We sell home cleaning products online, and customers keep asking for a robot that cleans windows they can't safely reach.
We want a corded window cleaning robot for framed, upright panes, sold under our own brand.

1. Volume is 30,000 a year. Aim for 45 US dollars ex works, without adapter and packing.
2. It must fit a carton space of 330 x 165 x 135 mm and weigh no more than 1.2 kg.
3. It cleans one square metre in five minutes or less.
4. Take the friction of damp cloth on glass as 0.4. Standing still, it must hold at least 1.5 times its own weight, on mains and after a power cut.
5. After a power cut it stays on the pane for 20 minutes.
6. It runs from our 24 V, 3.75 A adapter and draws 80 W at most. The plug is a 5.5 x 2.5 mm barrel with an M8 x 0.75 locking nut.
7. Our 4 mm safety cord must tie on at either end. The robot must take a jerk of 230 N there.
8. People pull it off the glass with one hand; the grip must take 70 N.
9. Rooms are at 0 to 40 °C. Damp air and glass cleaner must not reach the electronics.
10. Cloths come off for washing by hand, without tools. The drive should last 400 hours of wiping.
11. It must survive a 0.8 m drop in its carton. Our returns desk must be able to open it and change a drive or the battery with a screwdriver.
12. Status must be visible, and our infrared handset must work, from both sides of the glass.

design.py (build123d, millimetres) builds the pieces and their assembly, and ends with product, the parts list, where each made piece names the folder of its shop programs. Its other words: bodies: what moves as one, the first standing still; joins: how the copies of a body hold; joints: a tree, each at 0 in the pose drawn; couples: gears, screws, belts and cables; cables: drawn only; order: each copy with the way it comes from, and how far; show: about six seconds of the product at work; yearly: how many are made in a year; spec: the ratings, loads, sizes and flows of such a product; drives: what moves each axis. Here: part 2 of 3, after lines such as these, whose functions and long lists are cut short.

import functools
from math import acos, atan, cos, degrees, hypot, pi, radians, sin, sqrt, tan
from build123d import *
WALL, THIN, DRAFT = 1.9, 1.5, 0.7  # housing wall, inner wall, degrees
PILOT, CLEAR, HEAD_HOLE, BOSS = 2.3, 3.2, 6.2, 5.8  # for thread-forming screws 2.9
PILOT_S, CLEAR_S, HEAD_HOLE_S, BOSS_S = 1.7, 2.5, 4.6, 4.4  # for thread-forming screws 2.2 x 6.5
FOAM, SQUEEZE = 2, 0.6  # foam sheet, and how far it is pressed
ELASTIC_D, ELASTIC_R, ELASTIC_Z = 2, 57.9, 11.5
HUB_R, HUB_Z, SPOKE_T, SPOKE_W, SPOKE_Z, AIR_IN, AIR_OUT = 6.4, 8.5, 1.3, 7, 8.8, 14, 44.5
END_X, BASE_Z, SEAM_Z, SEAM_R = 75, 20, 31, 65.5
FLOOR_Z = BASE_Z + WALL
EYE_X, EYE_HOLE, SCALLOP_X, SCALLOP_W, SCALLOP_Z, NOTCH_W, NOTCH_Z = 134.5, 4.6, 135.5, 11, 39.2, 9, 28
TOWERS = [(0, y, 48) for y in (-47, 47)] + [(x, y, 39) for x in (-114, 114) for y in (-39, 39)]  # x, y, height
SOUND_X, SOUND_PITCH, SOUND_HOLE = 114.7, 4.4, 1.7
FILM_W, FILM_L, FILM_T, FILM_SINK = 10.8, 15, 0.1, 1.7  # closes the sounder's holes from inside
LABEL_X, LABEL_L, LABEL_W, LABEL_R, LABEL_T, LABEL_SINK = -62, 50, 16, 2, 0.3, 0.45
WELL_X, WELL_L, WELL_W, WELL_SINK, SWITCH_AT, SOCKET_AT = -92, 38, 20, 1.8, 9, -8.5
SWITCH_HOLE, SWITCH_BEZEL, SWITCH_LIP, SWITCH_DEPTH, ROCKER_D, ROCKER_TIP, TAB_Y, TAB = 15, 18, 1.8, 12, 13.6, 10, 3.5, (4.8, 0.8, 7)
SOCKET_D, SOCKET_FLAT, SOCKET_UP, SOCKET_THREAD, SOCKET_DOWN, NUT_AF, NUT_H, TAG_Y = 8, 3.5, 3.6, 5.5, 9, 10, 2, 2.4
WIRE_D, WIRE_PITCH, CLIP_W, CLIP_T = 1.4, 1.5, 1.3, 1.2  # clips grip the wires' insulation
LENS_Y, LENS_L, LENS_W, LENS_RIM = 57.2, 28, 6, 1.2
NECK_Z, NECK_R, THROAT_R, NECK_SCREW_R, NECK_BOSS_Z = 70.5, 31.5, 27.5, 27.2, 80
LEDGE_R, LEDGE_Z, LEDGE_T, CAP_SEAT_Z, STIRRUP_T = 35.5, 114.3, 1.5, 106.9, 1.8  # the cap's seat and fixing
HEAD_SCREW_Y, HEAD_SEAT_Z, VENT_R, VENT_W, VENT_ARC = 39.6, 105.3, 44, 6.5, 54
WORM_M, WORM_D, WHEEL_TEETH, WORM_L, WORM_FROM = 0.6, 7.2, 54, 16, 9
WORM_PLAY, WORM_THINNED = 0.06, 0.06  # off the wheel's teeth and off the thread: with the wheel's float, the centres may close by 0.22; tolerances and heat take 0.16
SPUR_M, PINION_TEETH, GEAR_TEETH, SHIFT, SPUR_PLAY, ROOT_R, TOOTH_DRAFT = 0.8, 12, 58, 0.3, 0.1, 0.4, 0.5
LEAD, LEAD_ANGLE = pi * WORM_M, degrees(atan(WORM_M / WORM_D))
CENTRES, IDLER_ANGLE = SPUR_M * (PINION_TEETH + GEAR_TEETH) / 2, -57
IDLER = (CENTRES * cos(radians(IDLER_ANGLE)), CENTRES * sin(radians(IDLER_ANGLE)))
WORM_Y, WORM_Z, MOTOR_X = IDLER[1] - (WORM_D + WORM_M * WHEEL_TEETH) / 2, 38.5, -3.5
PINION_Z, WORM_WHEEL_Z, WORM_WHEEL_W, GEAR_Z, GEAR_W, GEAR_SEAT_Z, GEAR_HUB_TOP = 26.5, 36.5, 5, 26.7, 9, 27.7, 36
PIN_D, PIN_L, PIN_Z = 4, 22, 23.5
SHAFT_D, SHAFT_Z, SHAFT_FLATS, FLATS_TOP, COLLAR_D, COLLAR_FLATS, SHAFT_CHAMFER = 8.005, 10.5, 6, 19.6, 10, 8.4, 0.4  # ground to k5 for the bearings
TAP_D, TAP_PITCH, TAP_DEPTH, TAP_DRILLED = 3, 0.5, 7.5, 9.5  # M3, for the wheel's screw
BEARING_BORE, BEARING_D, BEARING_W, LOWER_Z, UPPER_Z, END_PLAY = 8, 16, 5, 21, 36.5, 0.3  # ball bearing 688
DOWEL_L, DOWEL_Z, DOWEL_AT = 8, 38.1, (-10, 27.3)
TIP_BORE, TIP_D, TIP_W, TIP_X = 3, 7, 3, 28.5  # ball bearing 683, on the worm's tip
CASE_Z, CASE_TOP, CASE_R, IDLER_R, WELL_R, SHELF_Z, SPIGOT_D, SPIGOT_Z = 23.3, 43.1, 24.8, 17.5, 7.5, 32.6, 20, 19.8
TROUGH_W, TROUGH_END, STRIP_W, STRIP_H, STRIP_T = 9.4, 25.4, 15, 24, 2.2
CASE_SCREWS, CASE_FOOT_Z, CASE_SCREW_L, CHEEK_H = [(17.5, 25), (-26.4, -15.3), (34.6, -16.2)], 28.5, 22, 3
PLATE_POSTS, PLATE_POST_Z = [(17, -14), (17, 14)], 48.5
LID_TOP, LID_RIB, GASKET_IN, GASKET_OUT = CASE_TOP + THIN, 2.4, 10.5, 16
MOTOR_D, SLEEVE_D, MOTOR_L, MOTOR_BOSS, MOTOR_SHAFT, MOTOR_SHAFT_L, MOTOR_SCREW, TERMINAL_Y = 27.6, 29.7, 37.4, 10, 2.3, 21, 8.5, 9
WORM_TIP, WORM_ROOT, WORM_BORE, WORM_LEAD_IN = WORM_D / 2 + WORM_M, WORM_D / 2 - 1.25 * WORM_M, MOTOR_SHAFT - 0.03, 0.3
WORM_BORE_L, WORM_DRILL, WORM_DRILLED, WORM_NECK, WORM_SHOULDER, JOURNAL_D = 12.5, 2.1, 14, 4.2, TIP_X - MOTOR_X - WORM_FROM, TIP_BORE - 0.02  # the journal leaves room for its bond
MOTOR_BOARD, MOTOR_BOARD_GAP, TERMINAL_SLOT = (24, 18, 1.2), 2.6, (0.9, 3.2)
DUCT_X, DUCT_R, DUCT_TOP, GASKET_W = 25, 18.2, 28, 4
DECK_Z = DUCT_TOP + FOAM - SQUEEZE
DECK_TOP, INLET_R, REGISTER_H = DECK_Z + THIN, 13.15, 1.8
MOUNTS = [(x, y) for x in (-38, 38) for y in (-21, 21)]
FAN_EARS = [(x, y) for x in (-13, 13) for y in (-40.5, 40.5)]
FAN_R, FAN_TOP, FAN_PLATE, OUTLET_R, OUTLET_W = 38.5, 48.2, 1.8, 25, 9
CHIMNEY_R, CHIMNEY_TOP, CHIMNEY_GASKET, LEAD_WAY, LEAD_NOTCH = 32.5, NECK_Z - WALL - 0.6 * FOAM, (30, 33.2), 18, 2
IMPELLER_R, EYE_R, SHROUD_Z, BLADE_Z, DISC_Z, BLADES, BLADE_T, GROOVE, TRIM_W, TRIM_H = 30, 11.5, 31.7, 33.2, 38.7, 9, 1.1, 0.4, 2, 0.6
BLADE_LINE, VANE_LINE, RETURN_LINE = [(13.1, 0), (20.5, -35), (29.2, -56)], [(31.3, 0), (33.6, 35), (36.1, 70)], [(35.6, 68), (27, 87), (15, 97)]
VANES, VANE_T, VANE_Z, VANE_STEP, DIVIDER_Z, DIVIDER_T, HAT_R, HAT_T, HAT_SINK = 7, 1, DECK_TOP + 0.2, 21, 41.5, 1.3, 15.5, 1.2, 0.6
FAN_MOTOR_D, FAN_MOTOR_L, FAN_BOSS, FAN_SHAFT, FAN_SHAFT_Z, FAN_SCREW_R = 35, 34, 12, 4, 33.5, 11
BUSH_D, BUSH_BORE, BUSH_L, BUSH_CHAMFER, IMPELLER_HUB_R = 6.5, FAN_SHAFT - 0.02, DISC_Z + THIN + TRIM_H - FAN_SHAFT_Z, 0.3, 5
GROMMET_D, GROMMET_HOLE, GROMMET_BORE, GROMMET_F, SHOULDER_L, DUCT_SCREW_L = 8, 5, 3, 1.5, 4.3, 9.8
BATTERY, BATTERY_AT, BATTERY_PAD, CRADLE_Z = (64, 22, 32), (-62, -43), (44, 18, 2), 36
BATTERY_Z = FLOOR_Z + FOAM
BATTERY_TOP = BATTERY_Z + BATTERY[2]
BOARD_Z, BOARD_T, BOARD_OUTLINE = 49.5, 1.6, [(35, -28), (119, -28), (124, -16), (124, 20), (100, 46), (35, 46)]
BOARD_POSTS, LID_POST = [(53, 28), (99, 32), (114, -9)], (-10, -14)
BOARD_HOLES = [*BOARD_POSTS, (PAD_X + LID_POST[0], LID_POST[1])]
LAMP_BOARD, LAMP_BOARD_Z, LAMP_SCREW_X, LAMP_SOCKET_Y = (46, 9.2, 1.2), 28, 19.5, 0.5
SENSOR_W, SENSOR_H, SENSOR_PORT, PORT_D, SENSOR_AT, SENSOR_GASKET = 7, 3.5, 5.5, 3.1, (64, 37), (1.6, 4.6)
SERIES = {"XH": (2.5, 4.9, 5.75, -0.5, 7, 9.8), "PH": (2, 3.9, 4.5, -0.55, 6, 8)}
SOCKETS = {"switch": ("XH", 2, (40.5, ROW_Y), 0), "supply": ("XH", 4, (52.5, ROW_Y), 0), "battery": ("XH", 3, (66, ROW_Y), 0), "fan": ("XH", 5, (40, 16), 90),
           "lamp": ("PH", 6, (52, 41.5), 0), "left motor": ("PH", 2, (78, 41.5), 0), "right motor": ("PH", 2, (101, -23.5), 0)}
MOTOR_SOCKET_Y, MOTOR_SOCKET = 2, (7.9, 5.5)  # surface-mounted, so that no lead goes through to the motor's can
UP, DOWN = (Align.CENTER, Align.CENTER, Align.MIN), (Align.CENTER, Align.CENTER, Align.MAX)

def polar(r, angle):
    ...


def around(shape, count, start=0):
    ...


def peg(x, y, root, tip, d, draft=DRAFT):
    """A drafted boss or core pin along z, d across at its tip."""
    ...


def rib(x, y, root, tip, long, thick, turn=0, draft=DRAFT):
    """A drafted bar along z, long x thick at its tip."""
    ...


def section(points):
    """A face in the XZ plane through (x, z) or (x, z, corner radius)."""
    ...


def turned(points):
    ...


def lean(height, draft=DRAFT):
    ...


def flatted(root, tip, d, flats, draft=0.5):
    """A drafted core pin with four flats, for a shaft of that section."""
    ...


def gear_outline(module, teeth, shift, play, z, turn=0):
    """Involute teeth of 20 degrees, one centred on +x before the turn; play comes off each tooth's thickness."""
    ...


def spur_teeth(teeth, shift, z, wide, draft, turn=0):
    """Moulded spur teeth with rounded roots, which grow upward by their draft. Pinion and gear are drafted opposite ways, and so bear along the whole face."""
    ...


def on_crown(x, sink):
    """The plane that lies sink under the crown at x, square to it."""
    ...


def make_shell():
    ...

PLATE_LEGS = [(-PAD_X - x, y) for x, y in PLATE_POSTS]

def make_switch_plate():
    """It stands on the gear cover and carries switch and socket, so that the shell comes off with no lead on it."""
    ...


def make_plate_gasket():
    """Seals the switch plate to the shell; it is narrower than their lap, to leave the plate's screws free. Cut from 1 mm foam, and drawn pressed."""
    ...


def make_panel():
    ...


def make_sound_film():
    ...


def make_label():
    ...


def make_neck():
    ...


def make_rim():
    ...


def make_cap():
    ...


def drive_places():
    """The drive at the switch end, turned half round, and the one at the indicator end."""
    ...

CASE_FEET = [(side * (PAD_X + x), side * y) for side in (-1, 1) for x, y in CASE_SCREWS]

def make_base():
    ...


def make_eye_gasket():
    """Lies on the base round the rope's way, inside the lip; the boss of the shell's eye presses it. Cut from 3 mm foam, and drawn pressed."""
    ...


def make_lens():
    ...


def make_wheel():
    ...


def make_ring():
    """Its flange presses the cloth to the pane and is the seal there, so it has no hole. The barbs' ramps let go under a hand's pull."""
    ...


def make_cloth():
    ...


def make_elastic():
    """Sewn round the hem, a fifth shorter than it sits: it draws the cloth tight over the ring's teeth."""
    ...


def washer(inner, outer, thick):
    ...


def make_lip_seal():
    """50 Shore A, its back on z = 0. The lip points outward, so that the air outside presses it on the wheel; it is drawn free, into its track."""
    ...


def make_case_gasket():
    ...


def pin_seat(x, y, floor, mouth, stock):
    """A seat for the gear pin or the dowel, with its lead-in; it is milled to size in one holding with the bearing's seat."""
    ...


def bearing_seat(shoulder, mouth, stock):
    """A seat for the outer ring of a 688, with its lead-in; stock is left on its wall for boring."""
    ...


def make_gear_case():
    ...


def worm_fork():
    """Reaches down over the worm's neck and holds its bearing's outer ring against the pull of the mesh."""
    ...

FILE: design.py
@functools.cache
def gear_cover(stock):
    lip, shoulder = CASE_R - 0.5, UPPER_Z + BEARING_W
    with BuildPart() as cover:
        with BuildSketch(Plane.XY.offset(CASE_TOP)):
            Circle(CASE_R + THIN)
            with Locations(IDLER):
                Circle(IDLER_R + THIN)
            with Locations(DOWEL_AT):
                Circle(PIN_D / 2 + 1.7)
            with Locations((MOTOR_X + STRIP_T + 0.2, WORM_Y)):
                Rectangle(TIP_X + THIN - MOTOR_X - STRIP_T - 0.2, TROUGH_W + 2 * THIN + 0.2, align=(Align.MIN, Align.CENTER))
            for x, y in CASE_SCREWS:
                with Locations((0.92 * x, 0.92 * y)):
                    SlotCenterToCenter(0.16 * hypot(x, y), BOSS + 1.6, degrees(atan(y / x)))
            with Locations(*CASE_SCREWS):
                Circle(CLEAR / 2, mode=Mode.SUBTRACT)
        extrude(amount=THIN)
        wall = turned([(lip - 1.3, CASE_TOP + 0.5), (lip - 1.25, CASE_TOP - 1.8), (lip - 0.35, CASE_TOP - 1.8), (lip, CASE_TOP - 1.3), (lip + 0.03, CASE_TOP + 0.5)])
        add(wall - peg(*IDLER, CASE_TOP - 3, LID_TOP, 2 * IDLER_R))  # keeps the grease off the joint
        add(peg(*DOWEL_AT, CASE_TOP + 0.5, DOWEL_Z + DOWEL_L + 1.4, PIN_D + 3))
        add(worm_fork())
        add(peg(0, 0, CASE_TOP + 0.5, UPPER_Z + 0.5, BEARING_D + 3.4))
        for x, y in CASE_SCREWS:  # ribs carry the suction from the bearing to the screws
            long = hypot(x, y) - BOSS / 2 - 1
            add(rib(x * long / 2 / hypot(x, y), y * long / 2 / hypot(x, y), LID_TOP - 0.5, LID_TOP + LID_RIB, long, 1.1, degrees(atan(y / x))))
        add(peg(0, 0, LID_TOP - 0.5, LID_TOP + LID_RIB, 2))
        add([peg(*IDLER, CASE_TOP + 0.5, WORM_WHEEL_Z + WORM_WHEEL_W + 0.4, PIN_D + 3), peg(*IDLER, CASE_TOP + 0.5, PIN_Z + PIN_L + 1.5, PIN_D + 3)])
        add([peg(*LID_POST, CASE_TOP + 0.5, BOARD_Z, BOSS_S), peg(*LID_POST, CASE_TOP + 0.5, CASE_TOP - 0.6, BOSS_S)])
        add([peg(x, y, CASE_TOP + 0.5, tip, BOSS_S) for x, y in PLATE_POSTS for tip in (PLATE_POST_Z, CASE_TOP - 1)])  # for the switch plate
        add([peg(x, y, PLATE_POST_Z + 1, PLATE_POST_Z - 5.3, PILOT_S, 0.5) for x, y in PLATE_POSTS], mode=Mode.SUBTRACT)
        add(bearing_seat(shoulder, UPPER_Z + 0.5, stock), mode=Mode.SUBTRACT)
        add(peg(0, 0, shoulder - 1, CASE_TOP, BEARING_D - 3), mode=Mode.SUBTRACT)
        add([pin_seat(*IDLER, PIN_Z + PIN_L + 0.3, WORM_WHEEL_Z + WORM_WHEEL_W + 0.4, stock), pin_seat(*DOWEL_AT, DOWEL_Z + DOWEL_L + 0.3, CASE_TOP, stock)], mode=Mode.SUBTRACT)
        add(rib(MOTOR_X + STRIP_T, WORM_Y, LID_TOP + 1, LID_TOP - 0.4, 8, 4), mode=Mode.SUBTRACT)  # clears the upper motor screw
        add(peg(*LID_POST, BOARD_Z + 1, BOARD_Z - 5.7, PILOT_S, 0.5), mode=Mode.SUBTRACT)
    return cover.part


def make_gear_cover():
    return gear_cover(0)


def make_output_shaft():
    r, collar, top, seat, c = SHAFT_D / 2, COLLAR_D / 2, UPPER_Z + BEARING_W, LOWER_Z + BEARING_W, SHAFT_CHAMFER
    with BuildPart() as shaft:
        add(turned([(TAP_D / 2 + c, SHAFT_Z), (r - c, SHAFT_Z), (r, SHAFT_Z + c), (r, seat), (collar - c / 2, seat), (collar, seat + c / 2), (collar, UPPER_Z - c), (collar - c, UPPER_Z),
                    (r, UPPER_Z), (r, top - c), (r - c, top), (0, top), (0, SHAFT_Z + TAP_D / 2 + c)]))
        for flats, low, high in ((SHAFT_FLATS, SHAFT_Z - 1, FLATS_TOP), (COLLAR_FLATS, GEAR_SEAT_Z, top)):
            with Locations((0, 0, low)), PolarLocations(flats / 2 + 2, 4):
                Box(4, 2 * COLLAR_D, high - low, align=UP, mode=Mode.SUBTRACT)
        with Locations((0, 0, SHAFT_Z)):
            Cylinder(TAP_D / 2, TAP_DEPTH, align=UP, mode=Mode.SUBTRACT)
            Cylinder((TAP_D - TAP_PITCH) / 2, TAP_DRILLED, align=UP, mode=Mode.SUBTRACT)
    return shaft.part


@functools.cache
def make_output_gear():
    rim, web = SPUR_M * GEAR_TEETH / 2 - 3.4, GEAR_Z + GEAR_W / 2
    phase = IDLER_ANGLE + (IDLER_ANGLE + 270) * PINION_TEETH / GEAR_TEETH + 180 / GEAR_TEETH  # meshes with the pinion as that stands
    with BuildPart() as gear:
        add(spur_teeth(GEAR_TEETH, -SHIFT, GEAR_Z, GEAR_W, -TOOTH_DRAFT, phase))
        for face, way in ((GEAR_Z, -1), (GEAR_Z + GEAR_W, 1)):  # cored from both faces to a ribbed web
            pocket = peg(0, 0, face + way, web + way, 2 * rim, 2) - peg(0, 0, web, face + 2 * way, COLLAR_D + 4.2, 2)
            add(pocket - around(rib(rim / 2 + 2, 0, web, face - way * 0.6, rim, 1.3, draft=2), 6), mode=Mode.SUBTRACT)
        add(peg(0, 0, GEAR_Z + GEAR_W - 1, GEAR_HUB_TOP, COLLAR_D + 3.6))
        add(flatted(GEAR_Z - 1, GEAR_HUB_TOP + 0.1, COLLAR_D - 0.1, COLLAR_FLATS - 0.1, 0.25), mode=Mode.SUBTRACT)
        add(peg(0, 0, GEAR_Z - 1, GEAR_SEAT_Z, COLLAR_D + 0.8), mode=Mode.SUBTRACT)  # takes the round part of the shaft's collar
        add(flatted(GEAR_SEAT_Z - 0.1, GEAR_SEAT_Z + 0.4, COLLAR_D - 0.1, COLLAR_FLATS - 0.1, 40), mode=Mode.SUBTRACT)
    return gear.part


@functools.cache
def worm_wheel(cut):
    """The worm wheel with its pinion; as moulded, before its helical teeth are cut, if cut is false."""
    top, pitch = WORM_WHEEL_Z + WORM_WHEEL_W, WORM_M * WHEEL_TEETH / 2
    twist = lambda z: degrees((z - WORM_Z) * tan(radians(LEAD_ANGLE)) / pitch)
    with BuildPart() as wheel:
        if cut:
            add(Solid.make_loft([gear_outline(WORM_M, WHEEL_TEETH, 0, WORM_PLAY, z, twist(z)) for z in (WORM_WHEEL_Z, top)], ruled=True))
        else:
            add(peg(0, 0, WORM_WHEEL_Z, top, 2 * (pitch + WORM_M) - 0.05, 0.5))
        add(peg(0, 0, top + 1, WORM_WHEEL_Z + 2.2, 2 * pitch - 5.6, 2) - peg(0, 0, WORM_WHEEL_Z, top + 2, PIN_D + 4, 2), mode=Mode.SUBTRACT)
        add(spur_teeth(PINION_TEETH, SHIFT, PINION_Z, WORM_WHEEL_Z - PINION_Z, TOOTH_DRAFT))
        with Locations((0, 0, PINION_Z)):
            Cylinder(PIN_D / 2 + 0.06, top - PINION_Z, align=UP, mode=Mode.SUBTRACT)
    return wheel.part


def make_worm_wheel():
    return worm_wheel(True)


groove_width = lambda r: LEAD / 2 + WORM_THINNED + 2 * (r - WORM_D / 2) * tan(radians(20))
GROOVE_AT = (IDLER[0] - MOTOR_X - WORM_FROM) % LEAD  # a groove faces +x here, and so again at the wheel


@functools.cache
def make_worm():
    """Single start, right hand, along z from 0. It is pressed on to a gauge on the motor's face, so that the armature floats and the bearing on its tip takes the thrust."""
    groove = section([(r, side * groove_width(r) / 2) for r, side in ((WORM_ROOT, -1), (WORM_TIP + 0.1, -1), (WORM_TIP + 0.1, 1), (WORM_ROOT, 1))])
    one_turn = Solid.sweep(groove, Wire([Edge.make_helix(LEAD, LEAD, WORM_D / 2)]), is_frenet=True)
    with BuildPart() as worm:
        hole, neck, journal, end = WORM_BORE / 2, WORM_NECK / 2, JOURNAL_D / 2, WORM_SHOULDER + TIP_W
        add(turned([(hole + WORM_LEAD_IN, 0), (WORM_TIP - WORM_M, 0), (WORM_TIP, WORM_M), (WORM_TIP, WORM_L - WORM_M), (WORM_TIP - WORM_M, WORM_L), (neck, WORM_L),
                    (neck, WORM_SHOULDER), (journal, WORM_SHOULDER), (journal, end - WORM_LEAD_IN), (journal - WORM_LEAD_IN, end), (0, end), (0, WORM_DRILLED),
                    (WORM_DRILL / 2, WORM_DRILLED - 0.3 * WORM_DRILL), (WORM_DRILL / 2, WORM_BORE_L), (hole, WORM_BORE_L), (hole, WORM_LEAD_IN)]).rotate(Axis.Z, 70))
        for k in range(-2, int(WORM_L / LEAD) + 1):
            add(one_turn.translate((0, 0, GROOVE_AT + k * LEAD)), mode=Mode.SUBTRACT)
    return worm.part


# ---- Duct and fan, at their height above the glass
def make_duct_gasket():
    with BuildPart() as gasket:
        with BuildSketch():
            SlotCenterToCenter(2 * DUCT_X, 2 * DUCT_R + GASKET_W)
            SlotCenterToCenter(2 * DUCT_X, 2 * DUCT_R - GASKET_W, mode=Mode.SUBTRACT)
        extrude(amount=FOAM)
    return gasket.part


@functools.cache
def make_duct_cover():
    pilot, top = FAN_R - THIN - 0.35, DECK_TOP + REGISTER_H
    with BuildPart() as cover:
        with BuildSketch(Plane.XY.offset(DECK_Z)):
            Circle(FAN_R + 0.5)
            SlotCenterToCenter(2 * DUCT_X, 2 * DUCT_R + GASKET_W + 2)
            for (x, y), d in [(at, GROMMET_D + 1.6) for at in MOUNTS] + [(at, BOSS_S + 2.6) for at in FAN_EARS]:
                with Locations((0.85 * x, 0.85 * y)):
                    SlotCenterToCenter(0.3 * hypot(x, y), d, degrees(atan(y / x)))
            Circle(INLET_R, mode=Mode.SUBTRACT)
            with Locations(*MOUNTS):
                Circle(GROMMET_HOLE / 2, mode=Mode.SUBTRACT)
        extrude(amount=THIN)
        add(turned([(pilot - 1.25, DECK_Z + 0.5), (pilot + 0.02, DECK_Z + 0.5), (pilot, top - 0.5), (pilot - 0.35, top), (pilot - 1.2, top)]))
        add(around(peg(pilot - 0.18, 0, DECK_Z + 0.5, top - 0.6, 0.6, 10), 6))  # crush ribs centre the housing, and so the impeller in its inlet
        add([peg(x, y, DECK_Z + 0.5, DECK_TOP - 6.2, BOSS_S) for x, y in FAN_EARS])
        add([peg(x, y, DECK_TOP + 1, DECK_TOP - 7, PILOT_S, 0.5) for x, y in FAN_EARS], mode=Mode.SUBTRACT)
        add(peg(0, 0, DECK_TOP + 0.1, DECK_TOP - 0.4, 2 * INLET_R - 0.2, 45), mode=Mode.SUBTRACT)
    return cover.part


def clip_lane(k):
    """How far from the fan's axis the wires lie in the first or the second clip beside the chimney."""
    return CHIMNEY_R + CLIP_W / 2 + k * (CLIP_W + CLIP_T)


@functools.cache
def make_fan_housing():
    """The drum round impeller and diffuser, and the chimney that takes the damp exhaust up to the neck, past boards and battery."""
    under = FAN_TOP - FAN_PLATE
    with BuildPart() as housing:
        add(turned([(0, under + HAT_SINK), (HAT_R + 0.05, under + HAT_SINK), (HAT_R + 0.4, under), (FAN_R - THIN - 0.15, under, 0.5), (FAN_R - THIN, DECK_TOP), (FAN_R, DECK_TOP),
                    (FAN_R - 0.2, FAN_TOP, 0.6), (CHIMNEY_R, FAN_TOP), (CHIMNEY_R - 0.2, CHIMNEY_TOP), (CHIMNEY_R - 1.55, CHIMNEY_TOP), (CHIMNEY_R - 1.75, FAN_TOP), (0, FAN_TOP)]))
        with BuildSketch(Plane.XY.offset(DECK_TOP)):
            for x, y in FAN_EARS:
                with Locations((0.9 * x, 0.9 * y)):
                    SlotCenterToCenter(0.2 * hypot(x, y), BOSS_S + 2.6, degrees(atan(y / x)))
            Circle(FAN_R - THIN / 2, mode=Mode.SUBTRACT)
            with Locations(*FAN_EARS):
                Circle(CLEAR_S / 2, mode=Mode.SUBTRACT)
        extrude(amount=THIN)
        for side, lane, wires in ((1, 0, 2), (-1, 0, 6), (-1, 1, 3)):  # clips for the far motor's, the inlet's and the battery's wires
            add(rib(0, side * (clip_lane(lane) + (CLIP_W + CLIP_T) / 2), FAN_TOP - 0.5, FAN_TOP + 1.5 + wires * WIRE_PITCH, 6, CLIP_T - 0.1, draft=0.5))
        notch = rib(CHIMNEY_R, 0, CHIMNEY_TOP + 1, CHIMNEY_TOP - LEAD_NOTCH, 6, 4 * WIRE_PITCH + 0.2, draft=3)
        add(notch.rotate(Axis.Z, LEAD_WAY), mode=Mode.SUBTRACT)  # the motor's leads leave under the gasket
        with BuildSketch(Plane.XY.offset(under - 1)):
            Circle(FAN_BOSS / 2 + 0.05)
            with PolarLocations(FAN_SCREW_R, 3):
                Circle(1.4)
            for k in range(6):  # the air leaves along the motor, and cools it
                with BuildLine(mode=Mode.PRIVATE) as path:
                    CenterArc((0, 0), OUTLET_R, 60 * k + 16, 28)
                SlotArc(path.wire(), OUTLET_W)
        extrude(amount=FAN_PLATE + 2, mode=Mode.SUBTRACT)
    return housing.part


def make_chimney_gasket():
    return washer(*CHIMNEY_GASKET, FOAM)


def blade(line, *levels):
    """One curved blade or vane along line, through (height, thickness) pairs."""
    ends = [Wire([Edge.make_three_point_arc(*[(*polar(r, a), z) for r, a in line])]).offset_2d(thick / 2) for z, thick in levels]
    return Solid.make_loft(ends, ruled=True)


@functools.cache
def make_diffuser():
    """Vanes round the impeller turn its swirl into pressure; the air rises behind each, and the vanes on top lead it inward without swirl."""
    top, under, step = DIVIDER_Z + DIVIDER_T, FAN_TOP - FAN_PLATE, 360 / VANES
    (r0, a0), _, (r1, a1) = VANE_LINE
    on_vane = lambda a, k: polar(r0 * (r1 / r0) ** ((a - a0) / (a1 - a0)), a + k * step)
    with BuildPart() as diffuser:
        with BuildSketch(Plane.XY.offset(DIVIDER_Z)):
            with BuildLine():
                for k in range(VANES):
                    ThreePointArc(on_vane(a1 - step, k), on_vane(a1 - step / 2, k), on_vane(a1, k))
                    Line(on_vane(a1, k), on_vane(a1 - step, k + 1))
            make_face()
        extrude(amount=DIVIDER_T)
        add(around(blade(VANE_LINE, (top, VANE_T + 2 * lean(top - VANE_Z, 0.6)), (VANE_Z, VANE_T)), VANES))
        add(around(blade(RETURN_LINE, (top, VANE_T + 0.2), (under - 0.1, VANE_T)), VANES))
        add(peg(0, 0, top - 0.5, under + HAT_SINK, 2 * HAT_R))
        add(peg(0, 0, DIVIDER_Z - 1, under + HAT_SINK - HAT_T, 2 * (HAT_R - DIVIDER_T)), mode=Mode.SUBTRACT)
        inner, high = FAN_R - 5, DECK_TOP + REGISTER_H + 0.3
        step_out = Solid.revolve(section([(inner, DECK_TOP), (FAN_R, DECK_TOP), (FAN_R, high), (inner, high)]), VANE_STEP + 2, Axis.Z)
        add(around(step_out, VANES, a1 - VANE_STEP), mode=Mode.SUBTRACT)  # each vane's tail clears the duct cover's register
        with BuildSketch(Plane.XY.offset(top)):
            Circle(FAN_BOSS / 2 + 0.3)
            with PolarLocations(FAN_SCREW_R, 3):
                Circle(1.4)
        extrude(amount=FAN_TOP - top, mode=Mode.SUBTRACT)
    return diffuser.part


@functools.cache
def make_impeller():
    """Moulded round its bush, whose lower end lies on z = 0. Once welded to its shroud it is balanced to G6.3 (0.04 g mm), by milling the land on its back."""
    disc, back, edge, nose = DISC_Z - FAN_SHAFT_Z, BUSH_L - TRIM_H, BLADE_Z - FAN_SHAFT_Z, IMPELLER_HUB_R
    with BuildPart() as impeller:
        add(turned([(0, -THIN), (nose - 0.2, -THIN, 2.5), (nose, disc, 1.5), (IMPELLER_R - 0.03, disc), (IMPELLER_R, back), (IMPELLER_R - 0.1, BUSH_L),
                    (IMPELLER_R - TRIM_W, BUSH_L), (IMPELLER_R - TRIM_W - TRIM_H, back), (nose + 1.5, back), (nose + 0.5, BUSH_L), (BUSH_D / 2, BUSH_L), (BUSH_D / 2, 0), (0, 0)]))
        add(around(blade(BLADE_LINE, (disc + 0.3, BLADE_T + 2 * lean(disc - edge, 1)), (edge, BLADE_T)), BLADES))
        add(around(blade(BLADE_LINE, (edge + 0.1, BLADE_T - 0.3), (edge - GROOVE, BLADE_T - 0.5)), BLADES))  # its tongue melts in welding
    return impeller.part


def make_impeller_bush():
    # The knurl that holds it in the impeller is drawn plain
    r, hole = BUSH_D / 2, BUSH_BORE / 2
    with BuildPart() as bush:
        with BuildSketch(Plane.XZ):
            Polygon((hole, 0), (r, 0), (r, BUSH_L), (hole + BUSH_CHAMFER, BUSH_L), (hole, BUSH_L - BUSH_CHAMFER), align=None)
        revolve()
    return bush.part


@functools.cache
def make_impeller_shroud():
    low, pilot = DECK_Z - 0.5, BLADE_LINE[0][0] - BLADE_T / 2 - 0.03
    with BuildPart() as shroud:
        add(turned([(EYE_R - 0.1, low), (EYE_R + 1.15, low), (EYE_R + 1.25, SHROUD_Z), (IMPELLER_R, SHROUD_Z), (IMPELLER_R, BLADE_Z), (pilot, BLADE_Z),
                    (pilot - 0.01, BLADE_Z + 0.4), (pilot - 0.3, BLADE_Z + 0.7), (EYE_R, BLADE_Z + 0.7, 0.6)]))  # the lip of its eye centres it between the blades' noses
        add(around(blade(BLADE_LINE, (BLADE_Z + 0.1, BLADE_T - 0.2), (BLADE_Z - GROOVE, BLADE_T - 0.3)), BLADES), mode=Mode.SUBTRACT)  # grooves take the blades' tongues
    return shroud.part


# ---- Battery pads and boards
def make_battery_pad():
    with BuildPart() as pad:
        with BuildSketch():
            RectangleRounded(*BATTERY_PAD)
        extrude(amount=FOAM)
    return pad.part


def make_sensor_gasket():
    return washer(*SENSOR_GASKET, FOAM)


def make_main_board():
    with BuildPart() as board:
        with BuildSketch():
            Polygon(*BOARD_OUTLINE, align=None)
            with Locations(*BOARD_HOLES):
                Circle(CLEAR_S / 2, mode=Mode.SUBTRACT)
        extrude(amount=BOARD_T)
    return board.part


def make_lamp_board():
    with BuildPart() as board:
        with BuildSketch():
            Rectangle(*LAMP_BOARD[:2])
            with GridLocations(2 * LAMP_SCREW_X, 0, 2, 1):
                Circle(CLEAR_S / 2, mode=Mode.SUBTRACT)
        extrude(amount=LAMP_BOARD[2])
    return board.part


def make_motor_board():
    with BuildPart() as board:
        with BuildSketch():
            Rectangle(*MOTOR_BOARD[:2])
            with GridLocations(2 * TERMINAL_Y, 0, 2, 1):
                SlotOverall(TERMINAL_SLOT[1], TERMINAL_SLOT[0], 90, mode=Mode.SUBTRACT)
        extrude(amount=MOTOR_BOARD[2])
    return board.part


# ---- Bought parts
def make_drive_motor():
    """Size 380: the front on z = 0, the screws along y, the terminals along x."""
    r, sleeve = MOTOR_D / 2, SLEEVE_D / 2
    with BuildPart() as motor:
        add(turned([(MOTOR_SHAFT / 2 + 0.02, 2), (MOTOR_BOSS / 2, 2), (MOTOR_BOSS / 2, 0), (r, 0, 0.9), (r, -7), (sleeve, -7), (sleeve, -29), (r, -29), (r, -MOTOR_L),
                    (MOTOR_BOSS / 2, -MOTOR_L), (MOTOR_BOSS / 2, -MOTOR_L - MOTOR_BOARD_GAP), (0, -MOTOR_L - MOTOR_BOARD_GAP), (0, -6), (MOTOR_SHAFT / 2 + 0.02, -6)]))
        with Locations((0, 0, -MOTOR_L)), GridLocations(2 * TERMINAL_Y, 0, 2, 1):
            Box(0.4, 2.6, 5, align=DOWN)
        with GridLocations(0, 2 * MOTOR_SCREW, 1, 2):
            Cylinder(1.25, 4.5, align=DOWN, mode=Mode.SUBTRACT)
    return motor.part


def make_drive_motor_shaft():
    # The knurl under the worm is drawn plain
    r = MOTOR_SHAFT / 2
    return turned([(0, -5.9), (r, -5.9), (r, MOTOR_SHAFT_L - 0.3), (r - 0.3, MOTOR_SHAFT_L), (0, MOTOR_SHAFT_L)])


def make_fan_motor():
    """The front on z = 0, the shaft toward -z."""
    r, hole = FAN_MOTOR_D / 2, FAN_SHAFT / 2 + 0.02
    with BuildPart() as motor:
        add(turned([(hole, -1.5), (FAN_BOSS / 2, -1.5), (FAN_BOSS / 2, 0), (r, 0, 0.8), (r, FAN_MOTOR_L - 8), (r - 0.6, FAN_MOTOR_L - 8), (r - 0.6, FAN_MOTOR_L, 1.5),
                    (hole, FAN_MOTOR_L)]))
        with PolarLocations(FAN_SCREW_R, 3):
            Cylinder(1.25, 4.5, align=UP, mode=Mode.SUBTRACT)
    return motor.part


def make_fan_motor_shaft():
    """It runs through to the motor's back, where the press's anvil takes the force that puts the impeller on."""
    # The knurl under the bush is drawn plain
    r, end = FAN_SHAFT / 2, FAN_SHAFT_Z - FAN_TOP
    return turned([(0, end), (r - 0.3, end), (r, end + 0.3), (r, FAN_MOTOR_L), (0, FAN_MOTOR_L)])


def make_switch():
    """The panel's front on z = 0; the rocker tips about y."""
    r = SWITCH_HOLE / 2 - 0.15
    with BuildPart() as body:
        add(turned([(0, -SWITCH_DEPTH), (r, -SWITCH_DEPTH), (r, 0), (SWITCH_BEZEL / 2, 0), (SWITCH_BEZEL / 2, SWITCH_LIP, 0.9), (0, SWITCH_LIP)]))
        wing = section([(r - 1, -WALL + 0.6), (r + 0.1, -WALL + 0.6), (r + 0.15, -WALL), (r + 0.7, -WALL - 0.3), (r - 0.2, 2 - SWITCH_DEPTH), (r - 1, 2 - SWITCH_DEPTH)])
        add(around(Solid.extrude(wing.translate((0, -1, 0)), (0, 2, 0)), 2, 90))
        Sphere(ROCKER_D / 2 + 0.2, mode=Mode.SUBTRACT)
        with Locations((0, 0, -SWITCH_DEPTH)), GridLocations(0, 2 * TAB_Y, 1, 2):
            Box(*TAB, align=DOWN)
    return body.part


def make_rocker():
    r = ROCKER_D / 2
    with BuildPart() as rocker:
        Sphere(r)
        with BuildSketch(Plane.XZ):
            Polygon((-r - 1, -r / 2), (r + 1, -r / 2), (r + 1, SWITCH_LIP + 1.3), (0, SWITCH_LIP + 1.2), (-r - 1, SWITCH_LIP + 0.2), align=None)
        extrude(amount=r + 1, both=True, mode=Mode.INTERSECT)
    return rocker.part


def make_power_socket():
    """Barrel 5.5 x 2.5, threaded M8 x 0.75 above its flange for the plug's nut and below it for its own; the panel's front on z = 0."""
    r = SOCKET_D / 2
    with BuildPart() as socket:
        add(turned([(0, -SOCKET_DOWN), (r - 0.6, -SOCKET_DOWN), (r - 0.6, -SOCKET_THREAD), (r, -SOCKET_THREAD), (r, 0), (r + 1, 0), (r + 1, 0.6), (r, 0.6),
                    (r, SOCKET_UP - 0.3), (r - 0.3, SOCKET_UP), (2.9, SOCKET_UP), (2.9, -6), (1.25, -6), (1.25, SOCKET_UP - 1.5, 0.8), (0, SOCKET_UP - 1.5)]))
        with Locations((-SOCKET_FLAT - 1, 0, 0)):
            Box(2, SOCKET_D, SOCKET_DOWN, align=DOWN, mode=Mode.SUBTRACT)
        with Locations((0, 0, -SOCKET_DOWN)), GridLocations(0, 2 * TAG_Y, 1, 2):
            Box(2, 0.4, 3, align=DOWN)
    return socket.part


def make_socket_nut():
    with BuildPart() as nut:
        with BuildSketch():
            RegularPolygon(NUT_AF / 2, 6, major_radius=False, rotation=30)
            Circle(SOCKET_D / 2, mode=Mode.SUBTRACT)
        extrude(amount=NUT_H)
    return nut.part


def make_battery():
    with BuildPart() as pack:
        Box(*BATTERY, align=UP)
        fillet(pack.edges(), 2)
    return pack.part


def make_sensor():
    """Its seat on z = 0, the port toward -z."""
    with BuildPart() as sensor:
        Box(SENSOR_W, SENSOR_W, SENSOR_H, align=DOWN)
        Cylinder(PORT_D / 2, SENSOR_H + SENSOR_PORT, align=DOWN)
        chamfer(sensor.faces().sort_by(Axis.Z)[0].edges(), 0.5)
        with Locations((0, 0, -SENSOR_H)):
            Cylinder(0.5, SENSOR_PORT, align=DOWN, mode=Mode.SUBTRACT)
    return sensor.part


def make_grommet():
    r, hole, eye = GROMMET_D / 2, GROMMET_HOLE / 2, GROMMET_BORE / 2
    return turned([(eye, -GROMMET_F), (r, -GROMMET_F, 0.6), (r, 0), (hole, 0), (hole, THIN), (r, THIN), (r, THIN + GROMMET_F, 0.6), (eye, THIN + GROMMET_F)])


@functools.cache
def make_connector(series, ways, plug, outside=None):
    """A JST socket, or the keyed plug in it; the pin row runs along x, its middle at the origin."""
    pitch, ends, wide, y, high, mated = SERIES[series]
    long = pitch * (ways - 1) + ends
    with BuildPart() as part:
        if not plug:
            with Locations((0, y, 0)):
                Box(*(outside or (long, wide)), high, align=UP)
        play, mode = (0, Mode.ADD) if plug else (0.04, Mode.SUBTRACT)
        with Locations((0, y, 1.5)):
            Box(long - 1.4 + play, wide - 1.4 + play, mated - 1.5, align=UP, mode=mode)
        with Locations((0, y + wide / 2 - 0.5, 2.5)):
            Box(1.6 + play, 1 + play, mated - 2.5, align=UP, mode=mode)  # the key
    return part.part


def make_bearing_ring(inner, hole, d, wide):
    play, middle, deep = (0 if inner else 0.04), wide / 2, (d - hole) / 2
    land, groove, half, seat = hole / 2 + 0.325 * deep + play, hole / 2 + 0.21 * deep + play, 0.12 * wide - play, (hole if inner else d) / 2
    return turned([(seat, 0), (land, 0), (land, middle - half), (groove, middle - half), (groove, middle + half), (land, middle + half), (land, wide), (seat, wide)])


def make_pin(long):
    r = PIN_D / 2
    return turned([(0, 0), (r - 0.4, 0), (r, 0.4), (r, long - 0.4), (r - 0.4, long), (0, long)])


@functools.cache
def make_screw(d, long, head, high, point, shoulder=False):
    """A pan head screw with a cross recess; one with a shoulder seats on it, and so sets a grommet's squeeze."""
    with BuildPart() as screw:
        add(turned([(0, -long), (d / 2 - point * 0.5, -long), (d / 2, point - long), (d / 2, 0), (head / 2, 0), (head / 2, high, high / 2), (0, high)]))
        if shoulder:
            Cylinder(GROMMET_BORE / 2, SHOULDER_L, align=DOWN)
        with Locations((0, 0, high)):
            for turn in (0, 90):
                Box(head / 2, d / 5, high / 2, rotation=(0, 0, turn), align=DOWN, mode=Mode.SUBTRACT)
    return screw.part


# ---- Where things stand
SIDES = ("left", "right")
MOTOR_PLACE = Plane((MOTOR_X, WORM_Y, WORM_Z), x_dir=(0, 1, 0), z_dir=(1, 0, 0)).location
MOTOR_BOARD_PLACE = MOTOR_PLACE * Location((0, 0, -MOTOR_L - MOTOR_BOARD_GAP), (0, 180, 0))
MOTOR_SOCKET_PLACE = MOTOR_BOARD_PLACE * Location((0, MOTOR_SOCKET_Y, MOTOR_BOARD[2] + MOTOR_SOCKET[1] / 2 + SERIES["PH"][3]), (-90, 0, 0))
SWITCH_PLACE = on_crown(WELL_X, WELL_SINK).location * Pos(SWITCH_AT, 0, 0)
POWER_PLACE = on_crown(WELL_X, WELL_SINK).location * Pos(SOCKET_AT, 0, 0)
LAMP_SOCKET_PLACE = Pos(0, LENS_Y + LAMP_SOCKET_Y, LAMP_BOARD_Z + LAMP_BOARD[2])
socket_place = lambda name: Location((*SOCKETS[name][2], BOARD_Z + BOARD_T), (0, 0, SOCKETS[name][3]))
from_below = lambda x, y, z: Location((x, y, z), (180, 0, 0))

if __name__ == "__main__":
    drives = drive_places()
    each = lambda piece, place=Location(): [drive * place * piece for drive in drives]
    screw, small_screw, motor_screw = make_screw(2.9, 9.5, 5.5, 2.4, 2.3), make_screw(2.2, 6.5, 4.2, 1.8, 1.7), make_screw(2.5, 5, 5, 2.1, 0.3)
    duct_screw = make_screw(2.2, DUCT_SCREW_L, 6.5, 1.5, 0.5, True)
    inner_ring, outer_ring = (make_bearing_ring(inner, BEARING_BORE, BEARING_D, BEARING_W) for inner in (True, False))
    case_screw, grommet, battery_pad = make_screw(2.9, CASE_SCREW_L, 5.5, 2.4, 2.3), make_grommet(), make_battery_pad()
    on_board = lambda name, plug: socket_place(name) * make_connector(*SOCKETS[name][:2], plug)
    assembly = Compound(children=[
        Location() * make_base(),  # Base-1
        Location() * make_shell(),  # Shell-1
        Location() * make_neck(),  # Handle neck-1
        Location() * make_rim(),  # Handle rim-1
        Location() * make_cap(),  # Handle cap-1
        Location() * make_panel(),  # Indicator panel-1
        on_crown(LABEL_X, LABEL_SINK).location * make_label(),  # Caution label-1
        on_crown(SOUND_X, FILM_SINK).location * make_sound_film(),  # Sound film-1
        Location() * make_switch_plate(),  # Switch plate-1
        on_crown(WELL_X, WELL_SINK).location * make_plate_gasket(),  # Plate gasket-1
        SWITCH_PLACE * make_switch(),  # Power switch-1
        SWITCH_PLACE * make_rocker(),  # Switch rocker-1
        POWER_PLACE * make_power_socket(),  # Power socket-1
        POWER_PLACE * Pos(0, 0, -WALL - NUT_H) * make_socket_nut(),  # Socket nut-1
        Pos(0, LENS_Y, FLOOR_Z) * make_lens(),  # Lower lens-1
        *[Rot(0, 0, turn) * Pos(EYE_X, 0, SEAM_Z) * make_eye_gasket() for turn in (0, 180)],  # Eye gasket
        *each(make_cloth()),  # Cloth
        *each(make_elastic(), Pos(0, 0, ELASTIC_Z)),  # Hem elastic
        *each(make_ring()),  # Cloth ring
        *each(make_wheel()),  # Cleaning wheel
        *each(make_lip_seal(), Pos(0, 0, BASE_Z)),  # Lip seal
        *each(make_screw(3, 8, 5.6, 2.4, 0.35), from_below(0, 0, HUB_Z)),  # Wheel screw, nylon patch
        *each(make_gear_case()),  # Gear case
        *each(make_gear_cover()),  # Gear cover
        *each(make_case_gasket(), Pos(0, 0, FLOOR_Z)),  # Case gasket
        *each(make_output_shaft()),  # Output shaft
        *each(make_output_gear()),  # Output gear
        *[drive * Pos(0, 0, z) * inner_ring for drive in drives for z in (LOWER_Z, UPPER_Z)],  # Bearing inner ring
        *[drive * Pos(0, 0, z) * outer_ring for drive in drives for z in (LOWER_Z, UPPER_Z)],  # Bearing outer ring
        *each(make_pin(PIN_L), Pos(*IDLER, PIN_Z)),  # Gear pin
        *each(make_pin(DOWEL_L), Pos(*DOWEL_AT, DOWEL_Z)),  # Cover dowel
        *each(make_worm_wheel(), Location((*IDLER, 0), (0, 0, -90))),  # Worm wheel
        *each(make_worm(), MOTOR_PLACE * Pos(0, 0, WORM_FROM)),  # Worm
        *each(make_bearing_ring(True, TIP_BORE, TIP_D, TIP_W), MOTOR_PLACE * Pos(0, 0, TIP_X - MOTOR_X)),  # Worm bearing inner ring
        *each(make_bearing_ring(False, TIP_BORE, TIP_D, TIP_W), MOTOR_PLACE * Pos(0, 0, TIP_X - MOTOR_X)),  # Worm bearing outer ring
        *each(make_drive_motor(), MOTOR_PLACE),  # Drive motor
        *each(make_drive_motor_shaft(), MOTOR_PLACE),  # Drive motor shaft
        *each(make_motor_board(), MOTOR_BOARD_PLACE),  # Motor board
        Pos(0, 0, DECK_Z - FOAM) * make_duct_gasket(),  # Duct gasket-1
        Location() * make_duct_cover(),  # Duct cover-1
        *[Pos(x, y, DECK_Z) * grommet for x, y in MOUNTS],  # Grommet
        Location() * make_fan_housing(),  # Fan housing-1
        Pos(0, 0, NECK_Z - WALL - FOAM) * make_chimney_gasket(),  # Chimney gasket-1
        Location() * make_diffuser(),  # Fan diffuser-1
        Pos(0, 0, FAN_SHAFT_Z) * make_impeller(),  # Fan impeller-1
        Pos(0, 0, FAN_SHAFT_Z) * make_impeller_bush(),  # Impeller bush-1
        Location() * make_impeller_shroud(),  # Impeller shroud-1
        Pos(0, 0, FAN_TOP) * make_fan_motor(),  # Fan motor-1
        Pos(0, 0, FAN_TOP) * make_fan_motor_shaft(),  # Fan motor shaft-1
        Pos(*BATTERY_AT, BATTERY_Z) * make_battery(),  # Battery-1
        *[Pos(*BATTERY_AT, z) * battery_pad for z in (FLOOR_Z, BATTERY_TOP)],  # Battery pad
        Pos(0, 0, BOARD_Z) * make_main_board(),  # Main board-1
        Pos(0, LENS_Y, LAMP_BOARD_Z) * make_lamp_board(),  # Lamp board-1
        Pos(*SENSOR_AT, BOARD_Z) * make_sensor(),  # Pressure sensor-1
        Pos(*SENSOR_AT, BOARD_Z - SENSOR_H - FOAM) * make_sensor_gasket(),  # Sensor gasket-1

        on_board("supply", False),  # Supply header-1
        on_board("supply", True),  # Supply plug-1
        on_board("switch", False),  # Switch header-1
        on_board("switch", True),  # Switch plug-1
        on_board("battery", False),  # Battery header-1
        on_board("battery", True),  # Battery plug-1
        on_board("fan", False),  # Fan header-1
        on_board("fan", True),  # Fan plug-1
        *[place * make_connector("PH", 6, False) for place in (socket_place("lamp"), LAMP_SOCKET_PLACE)],  # Lamp header
        *[place * make_connector("PH", 6, True) for place in (socket_place("lamp"), LAMP_SOCKET_PLACE)],  # Lamp plug
        *[on_board(f"{side} motor", False) for side in SIDES],  # Motor header
        *each(make_connector("PH", 2, False, MOTOR_SOCKET), MOTOR_SOCKET_PLACE),  # Side header
        *[on_board(f"{side} motor", True) for side in SIDES],  # Motor plug
        *each(make_connector("PH", 2, True), MOTOR_SOCKET_PLACE),  # Motor plug
        *[from_below(x, y, top - WALL) * screw for x, y, top in TOWERS],  # Shell screw
        *[from_below(*polar(NECK_SCREW_R, 45 + 90 * k), NECK_Z - WALL) * screw for k in range(4)],  # Neck screw
        *[Pos(x, y, LID_TOP) * case_screw for x, y in CASE_FEET],  # Case screw
        *[Pos(x, y, PLATE_POST_Z + WALL) * small_screw for x, y in PLATE_LEGS],  # Plate screw
        *[Pos(x, y, DECK_Z - GROMMET_F + SHOULDER_L) * duct_screw for x, y in MOUNTS],  # Duct screw
        *[from_below(0, y, HEAD_SEAT_Z) * small_screw for y in (-HEAD_SCREW_Y, HEAD_SCREW_Y)],  # Handle screw
        *[from_below(x, 0, CAP_SEAT_Z) * small_screw for x in (-VENT_R, VENT_R)],  # Handle screw
        *[Pos(x, y, DECK_TOP + THIN) * small_screw for x, y in FAN_EARS],  # Housing screw
        *[Pos(x, y, BOARD_Z + BOARD_T) * small_screw for x, y in BOARD_HOLES],  # Board screw
        *[Pos(x, LENS_Y, LAMP_BOARD_Z + LAMP_BOARD[2]) * small_screw for x in (-LAMP_SCREW_X, LAMP_SCREW_X)],  # Board screw
        *[drive * MOTOR_PLACE * Pos(0, y, STRIP_T - lean(abs(WORM_Z + y - CASE_TOP))) * motor_screw for drive in drives for y in (-MOTOR_SCREW, MOTOR_SCREW)],  # Motor screw, nylon patch
        *[from_below(*polar(FAN_SCREW_R, 120 * k), FAN_TOP - FAN_PLATE + HAT_SINK - HAT_T) * motor_screw for k in range(3)],  # Motor screw, nylon patch
    ])


# ---- Wiring
def spot(place, x=0, y=0, z=0):
    return tuple((place * Pos(x, y, z)).position)


def contact(place, series, ways, k):
    """Where wire k enters a plug."""
    pitch, _, _, y, _, mated = SERIES[series]
    return spot(place, (k - (ways - 1) / 2) * pitch, y, mated - 0.3)


def wire(d, colour, corners):
    """A wire through corners, each bent at three diameters' radius."""
    points, through = [Vector(c) for c in corners], []
    ways = [(b - a).normalized() for a, b in zip(points, points[1:])]
    cuts = [0, *(3 * d * tan(radians(u.get_angle(v)) / 2) for u, v in zip(ways, ways[1:])), 0]
    for a, b, way, start, end in zip(points, points[1:], ways, cuts, cuts[1:]):
        ends = [a + way * start, b - way * end]
        through += [["body", [round(v, 2) for v in p], [round(v, 3) for v in way]] for p in (ends if (ends[1] - ends[0]).dot(way) > 0.8 else ends[:1])]
    return {"d": d, "finish": f"{colour} plastic", "through": through}


def harness():
    """Every lead lies on the base, and is plugged and clipped before the shell goes on."""
    high, low, first_lane = 65.2, 63.2, -30.5
    end = lambda name, k: contact(socket_place(name), *SOCKETS[name][:2], k)
    in_clip = lambda side, lane, k, reach: [(x, side * clip_lane(lane), FAN_TOP + 1.1 + k * WIRE_PITCH) for x in (-reach, 9)]

    def from_plate(lane, name, k):
        (x, y, z), side = end(name, k), first_lane - (5 - lane) * WIRE_PITCH
        return [*in_clip(-1, 0, lane, 18), (28, side, high), (x, side, high), (x, y, high), (x, y, z)]

    wires = []
    for k in range(2):
        x, y, z = spot(SWITCH_PLACE, 2, TAB_Y * (1 - 2 * k), 2 - SWITCH_DEPTH - TAB[2])
        wires.append(wire(WIRE_D, "yellow", [(x, y, z), (-70, y, z), *from_plate(k, "switch", k)]))
    for k, colour in enumerate(("red", "red", "black", "black")):
        x, y, z = spot(POWER_PLACE, 0.75 - 1.5 * (k % 2), TAG_Y * (1 if k < 2 else -1), -SOCKET_DOWN - 2.5)
        level, side = 48.2 + WIRE_PITCH * (k // 2), -19.5 - k * WIRE_PITCH
        wires.append(wire(WIRE_D, colour, [(x, y, z), (x, y, level), (x, side, level), (-75, side, level), *from_plate(2 + k, "supply", k)]))
    for k, colour in enumerate(("red", "white", "black")):
        (x, y, z), start, side = end("battery", k), BATTERY_AT[0] + BATTERY[0] / 2, -39.5 - k * WIRE_PITCH
        wires.append(wire(WIRE_D, colour, [(start - 0.3, side, 45), (start + 4, side, 45), *in_clip(-1, 1, k, 16), (30, side, 61), (x - 8, side, high), (x, side, high), (x, y, high), (x, y, z)]))
    for k, colour in enumerate(("red", "black", "blue", "yellow")):
        (x, y, z), top, level = end("fan", k), FAN_TOP + FAN_MOTOR_L, CHIMNEY_TOP - LEAD_NOTCH + WIRE_D / 2
        out = lambda r, height: spot(Rot(0, 0, LEAD_WAY), r, (k - 1.5) * WIRE_PITCH, height)
        wires.append(wire(WIRE_D, colour, [out(12, top - 0.3), out(12, top + 4.5), out(21, top + 4.5), out(21, level), out(CHIMNEY_R + 2.5, level), (x, y, level), (x, y, z)]))
    for k, colour in enumerate(("red", "black")):
        (a, b, c), (x, y, z) = contact(drive_places()[0] * MOTOR_SOCKET_PLACE, "PH", 2, 1 - k), end("left motor", k)
        side = 32.5 - k * WIRE_PITCH
        wires.append(wire(WIRE_D, colour, [(a, b, c), (a, b, 55), (a + 8, b - 6, 55), *in_clip(1, 0, k, 9), (26, side, low), (x, side, low), (x, y, low), (x, y, z)]))
        (a, b, c), (x, y, z) = contact(drive_places()[1] * MOTOR_SOCKET_PLACE, "PH", 2, k), end("right motor", k)
        wires.append(wire(WIRE_D, colour, [(a, b, c), (a, b, 55), (x, b, 55), (x, y - 8, low), (x, y, low), (x, y, z)]))
    for k in range(6):
        (a, b, c), (x, y, z), level = contact(LAMP_SOCKET_PLACE, "PH", 6, k), end("lamp", k), 47.5 - 1.1 * k
        wires.append(wire(0.9, "grey", [(a, b, c), (a, b, level), (x, 55, level), (x, 49, low - 0.6), (x, y, low - 0.6), (x, y, z)]))
    return wires


# ---- The product
def copies(name, count, first=1):
    return [f"{name}-{k}" for k in range(first, first + count)]


def made(folder, material, finish):
    return {"folder": folder, "material": material, "finish": finish}


def bought(name, material, finish, grams, **more):
    return {"bought": name, "material": material, "finish": finish, "grams": grams, **more}


def thread(male, d, pitch, start, end):
    return {"male": male, "d": d, "pitch": pitch, "from": list(start), "to": list(end)}


def put(names, way=(0, 0, 1), travel=40):
    return {"put": [names] if isinstance(names, str) else names, "from": list(way), "travel": travel}


def bearing(k):
    return [f"Bearing inner ring-{k}", f"Bearing outer ring-{k}"]


BELOW = (0, 0, -1)


def drive_steps(n):
    """One gear motor, built and tested aside. The worm wheel turns as it sinks into mesh; pin and dowel set the cover."""
    out = (-1, 0, 0) if n == 1 else (1, 0, 0)
    back = [-v for v in out]
    return [
        {"group": f"shaft {n}", "steps": [{"put": [f"Output shaft-{n}"]}, put(f"Output gear-{n}", travel=20), put(bearing(2 * n), travel=10),
                                          put(bearing(2 * n - 1), BELOW, 20)]},
        {"group": f"motor board {n}", "steps": [{"put": [f"Motor board-{n}"]}, put(f"Side header-{n}", back, 10)]},
        {"group": f"worm {n}", "steps": [{"put": [f"Worm-{n}"]}, put([f"Worm bearing inner ring-{n}", f"Worm bearing outer ring-{n}"], out, 10)]},
        {"group": f"motor {n}", "steps": [{"put": [f"Drive motor-{n}", f"Drive motor shaft-{n}"]}, put(f"@worm {n}", out, 15), put(f"@motor board {n}", back, 10)]},
        {"group": f"drive {n}", "steps": [
            {"put": [f"Gear case-{n}"]}, put([f"Gear pin-{n}", f"Cover dowel-{n}"]), put(f"@motor {n}", back, 38), put(f"@shaft {n}", travel=45),
            {**put(f"Worm wheel-{n}", travel=20), "lead": pi * WORM_M * WHEEL_TEETH / tan(radians(LEAD_ANGLE)), "at": spot(drive_places()[n - 1], *IDLER)},
            put(f"Gear cover-{n}", travel=20), put(copies(MOTOR_FIXING, 2, 2 * n - 1), out, 45)]}]


def pad_steps(n):
    return [put(f"Cleaning wheel-{n}", BELOW, 20), put(f"{WHEEL_SCREW}-{n}", BELOW, 15),
            {"group": f"pad {n}", "steps": [{"put": [f"Cloth ring-{n}"]}, {"put": [f"Cloth-{n}"], "in_place": "opened"}, {"put": [f"Hem elastic-{n}"], "in_place": "opened"}]},
            put(f"@pad {n}", BELOW, 20)]


MAIN_HEADERS = ["Switch header-1", "Supply header-1", "Battery header-1", "Fan header-1", "Lamp header-1", *copies("Motor header", 2)]
WHITE, BLACK = "#f4f4f2 plastic", "#1b1c1e plastic"
WHEEL_SCREW, MOTOR_FIXING = "Wheel screw, nylon patch", "Motor screw, nylon patch"  # a dry lock: a liquid one would crack ABS
DRIVE_MOTOR = "brushed DC motor 380, 24 V, 9000 rpm (4545 rpm at 12 V), 0.012 N m rated at 6700 rpm, knurled shaft 21 long with 0.6 of end float"
FAN_MOTOR = "brushless DC fan motor 24 V 55 W, 25000 rpm, 0.016 N m (wound for 19500 rpm at 12.5 V), with coated, speed-controlled driver, Hall sensors, ball bearings and a knurled shaft, open at the back"
ROCKER = "round snap-in rocker switch with a white rocker, 15 mm cut-out, 3 A"
POWER_SOCKET = "locking DC barrel socket 5.5 x 2.5, panel, M8 x 0.75 with a flat, 30 V 5 A"
connector = lambda series, ways, grams: bought(f"JST {series} keyed connector pair, {ways} ways, {3 if series == 'XH' else 2} A", "pa6", "#ece8dc plastic", grams)
pieces = {
    "Base": made("base", "ABS", BLACK),
    "Shell": made("shell", "ABS", WHITE),
    "Handle neck": made("handle_neck", "ABS", WHITE),
    "Handle rim": made("handle_rim", "ABS", "#f2600c plastic"),
    "Handle cap": made("handle_cap", "ABS", WHITE),
    "Indicator panel": made("indicator_panel", "PC", "#2c3034 plastic"),  # smoked: it passes lamp light and infrared
    "Caution label": made("caution_label", "PET", "#38383c plastic"),
    "Sound film": made("sound_film", "PET", "clear"),
    "Switch plate": made("switch_plate", "ABS", WHITE),
    "Plate gasket": made("plate_gasket", "foam", "black foam"),
    "Lower lens": made("lower_lens", "PC", "clear"),
    "Eye gasket": made("eye_gasket", "foam", "black foam"),
    "Cloth": made("cloth", "fabric", "#9d9d98 fabric"),
    "Cloth ring": made("cloth_ring", "ABS", BLACK),
    "Cleaning wheel": made("cleaning_wheel", "ABS", BLACK),
    "Lip seal": made("lip_seal", "rubber EPDM", "black rubber"),
    "Gear case": made("gear_case", "PA6-GF30", "#45474a plastic"),
    "Gear cover": made("gear_cover", "PA6-GF30", "#45474a plastic"),
    "Case gasket": made("case_gasket", "foam", "black foam"),
    "Output shaft": {**made("output_shaft", "stainless steel 303", "stainless steel"), "threads": [thread(False, TAP_D, TAP_PITCH, (0, 0, SHAFT_Z), (0, 0, SHAFT_Z + TAP_DEPTH))]},
    "Output gear": made("output_gear", "PA6", "#e6dfc8 plastic"),
    "Worm wheel": made("worm_wheel", "acetal (POM)", "white plastic"),
    "Worm": made("worm", "brass C360", "brass"),
    "Duct gasket": made("duct_gasket", "foam", "black foam"),
    "Duct cover": made("duct_cover", "ABS", BLACK),
    "Fan housing": made("fan_housing", "PP-GF30", BLACK),  # with the diffuser, it is clamped to the hot face of the fan motor
    "Chimney gasket": made("chimney_gasket", "foam", "black foam"),
    "Fan diffuser": made("fan_diffuser", "PP-GF30", BLACK),
    "Fan impeller": made("fan_impeller", "PA6-GF30", "#8b8f94 plastic"),  # bears the mist of glass cleaner
    "Impeller shroud": made("impeller_shroud", "PA6-GF30", "#8b8f94 plastic"),
    "Impeller bush": made("impeller_bush", "brass C360", "brass"),
    "Sensor gasket": made("sensor_gasket", "foam", "black foam"),
    "Battery pad": made("battery_pad", "foam", "black foam"),
    "Main board": made("main_board", "FR4", "green"),  # coated, but for the contacts in its sockets
    "Lamp board": made("lamp_board", "FR4", "green"),  # coated likewise
    "Motor board": made("motor_board", "FR4", "green"),
    "Drive motor": bought(DRIVE_MOTOR, "steel", "zinc steel", 72, threads=[thread(False, 2.5, 0.45, (0, y, 0), (0, y, -4.5)) for y in (-MOTOR_SCREW, MOTOR_SCREW)]),
    "Drive motor shaft": bought(DRIVE_MOTOR, "steel", "steel", 0.7),
    "Fan motor": bought(FAN_MOTOR, "steel", "zinc steel", 82,
                        threads=[thread(False, 2.5, 0.45, (*polar(FAN_SCREW_R, a), 0), (*polar(FAN_SCREW_R, a), 4.5)) for a in (0, 120, 240)]),
    "Fan motor shaft": bought(FAN_MOTOR, "steel", "steel", 4.8),
    "Battery": bought("lithium polymer battery pack 4S, 14.8 V, 1.0 Ah, 5 A, with protection, balancing and thermistor", "foil pouch, lithium polymer", "#2f62b5 plastic", 95),
    "Power switch": bought(ROCKER, "pa6", "black plastic", 2.5),
    "Switch rocker": bought(ROCKER, "pc", WHITE, 0.6),
    # Its nose has the same thread, for the nut of the adapter's lead, which is left out
    "Power socket": bought(POWER_SOCKET, "brass, nickel-plated", "nickel", 3.5, threads=[thread(True, SOCKET_D, 0.75, (0, 0, 0), (0, 0, -SOCKET_THREAD))]),
    "Socket nut": bought("panel nut M8 x 0.75, 10 across flats, 2 thick", "brass, nickel-plated", "nickel", 0.6, threads=[thread(False, SOCKET_D, 0.75, (0, 0, 0), (0, 0, NUT_H))]),
    "Pressure sensor": bought("gauge pressure sensor XGZP6859D, 0 to -5 kPa, 3.3 V, I2C", "pps", "black plastic", 0.4),
    "Hem elastic": bought("braided elastic cord 2 mm, 290 long", "rubber", "#9d9d98 fabric", 0.9, flexible=True),
    "Grommet": bought("rubber grommet for a 5 mm hole, 5 x 3, 1.5 mm panel", "rubber", "black rubber", 0.19, flexible=True),
    "Switch header": connector("XH", 2, 0.3), "Switch plug": connector("XH", 2, 0.2),
    "Battery header": connector("XH", 3, 0.4), "Battery plug": connector("XH", 3, 0.3),
    "Supply header": connector("XH", 4, 0.5), "Supply plug": connector("XH", 4, 0.4),
    "Fan header": connector("XH", 5, 0.6), "Fan plug": connector("XH", 5, 0.5),
    "Lamp header": connector("PH", 6, 0.4), "Lamp plug": connector("PH", 6, 0.3),
    "Motor header": connector("PH", 2, 0.2), "Side header": connector("PH", 2, 0.3), "Motor plug": connector("PH", 2, 0.1),
    "Bearing inner ring": {"bought": "BEARING 688"}, "Bearing outer ring": {"bought": "BEARING 688"},  # 688-2RS, whose seals keep the vacuum out of the gear case
    "Worm bearing inner ring": {"bought": "BEARING 683"}, "Worm bearing outer ring": {"bought": "BEARING 683"},
    "Gear pin": {"bought": f"ISO2338 {PIN_D}x{PIN_L}"}, "Cover dowel": {"bought": f"ISO2338 {PIN_D}x{DOWEL_L}"},
    WHEEL_SCREW: {"bought": "ISO7045 M3x8"},
    MOTOR_FIXING: {"bought": "ISO7045 M2.5x5"},
    "Duct screw": bought("thread-forming shoulder screw for plastics 2.2 x 5.5, shoulder 3 x 4.3", "steel", "zinc steel", 0.7,
                         threads=[thread(True, 2.2, -1, (0, 0, -SHOULDER_L), (0, 0, -DUCT_SCREW_L))]),
    "Case screw": {"bought": f"TAPPING 2.9x{CASE_SCREW_L}"},
    **{f"{name} screw": {"bought": "TAPPING 2.9x9.5"} for name in ("Shell", "Neck")},
    **{f"{name} screw": {"bought": "TAPPING 2.2x6.5"} for name in ("Handle", "Housing", "Board", "Plate")},
}
IN_BODY = {"Base": 1, "Shell": 1, "Handle neck": 1, "Handle rim": 1, "Handle cap": 1, "Indicator panel": 1, "Caution label": 1, "Lower lens": 1, "Power switch": 1, "Power socket": 1,
           "Sound film": 1, "Plate gasket": 1, "Eye gasket": 2,
           "Switch plate": 1, "Socket nut": 1, "Lip seal": 2, "Gear case": 2, "Gear cover": 2, "Case gasket": 2, "Bearing outer ring": 4, "Gear pin": 2, "Cover dowel": 2,
           "Worm bearing outer ring": 2, "Drive motor": 2, "Motor board": 2, "Chimney gasket": 1, "Fan diffuser": 1,
           "Duct gasket": 1, "Duct cover": 1, "Grommet": 4, "Fan housing": 1, "Fan motor": 1, "Battery": 1, "Battery pad": 2, "Main board": 1, "Lamp board": 1,
           "Pressure sensor": 1, "Sensor gasket": 1, **{f"{name} {part}": 1 for name in ("Switch", "Supply", "Battery", "Fan") for part in ("header", "plug")},
           "Lamp header": 2, "Lamp plug": 2, "Motor header": 2, "Side header": 2, "Motor plug": 4, "Shell screw": 6, "Neck screw": 4, "Case screw": 6, "Plate screw": 2,
           "Duct screw": 4, "Handle screw": 4, "Housing screw": 4, "Board screw": 6, MOTOR_FIXING: 7}
pad = lambda n: [f"{name}-{n}" for name in ("Cloth", "Hem elastic", "Cloth ring", "Cleaning wheel", WHEEL_SCREW, "Output shaft", "Output gear")] + copies("Bearing inner ring", 2, 2 * n - 1)
hinge = lambda name, on, moves, at, axis, **more: {"name": name, "type": "hinge", "on": on, "moves": moves, "at": list(at), "axis": list(axis), **more}
NUMBERED = list(enumerate(zip(SIDES, drive_places()), 1))

product = {
    "name": "Twin-pad window cleaning robot",
    "yearly": 30000,
    "pieces": pieces,
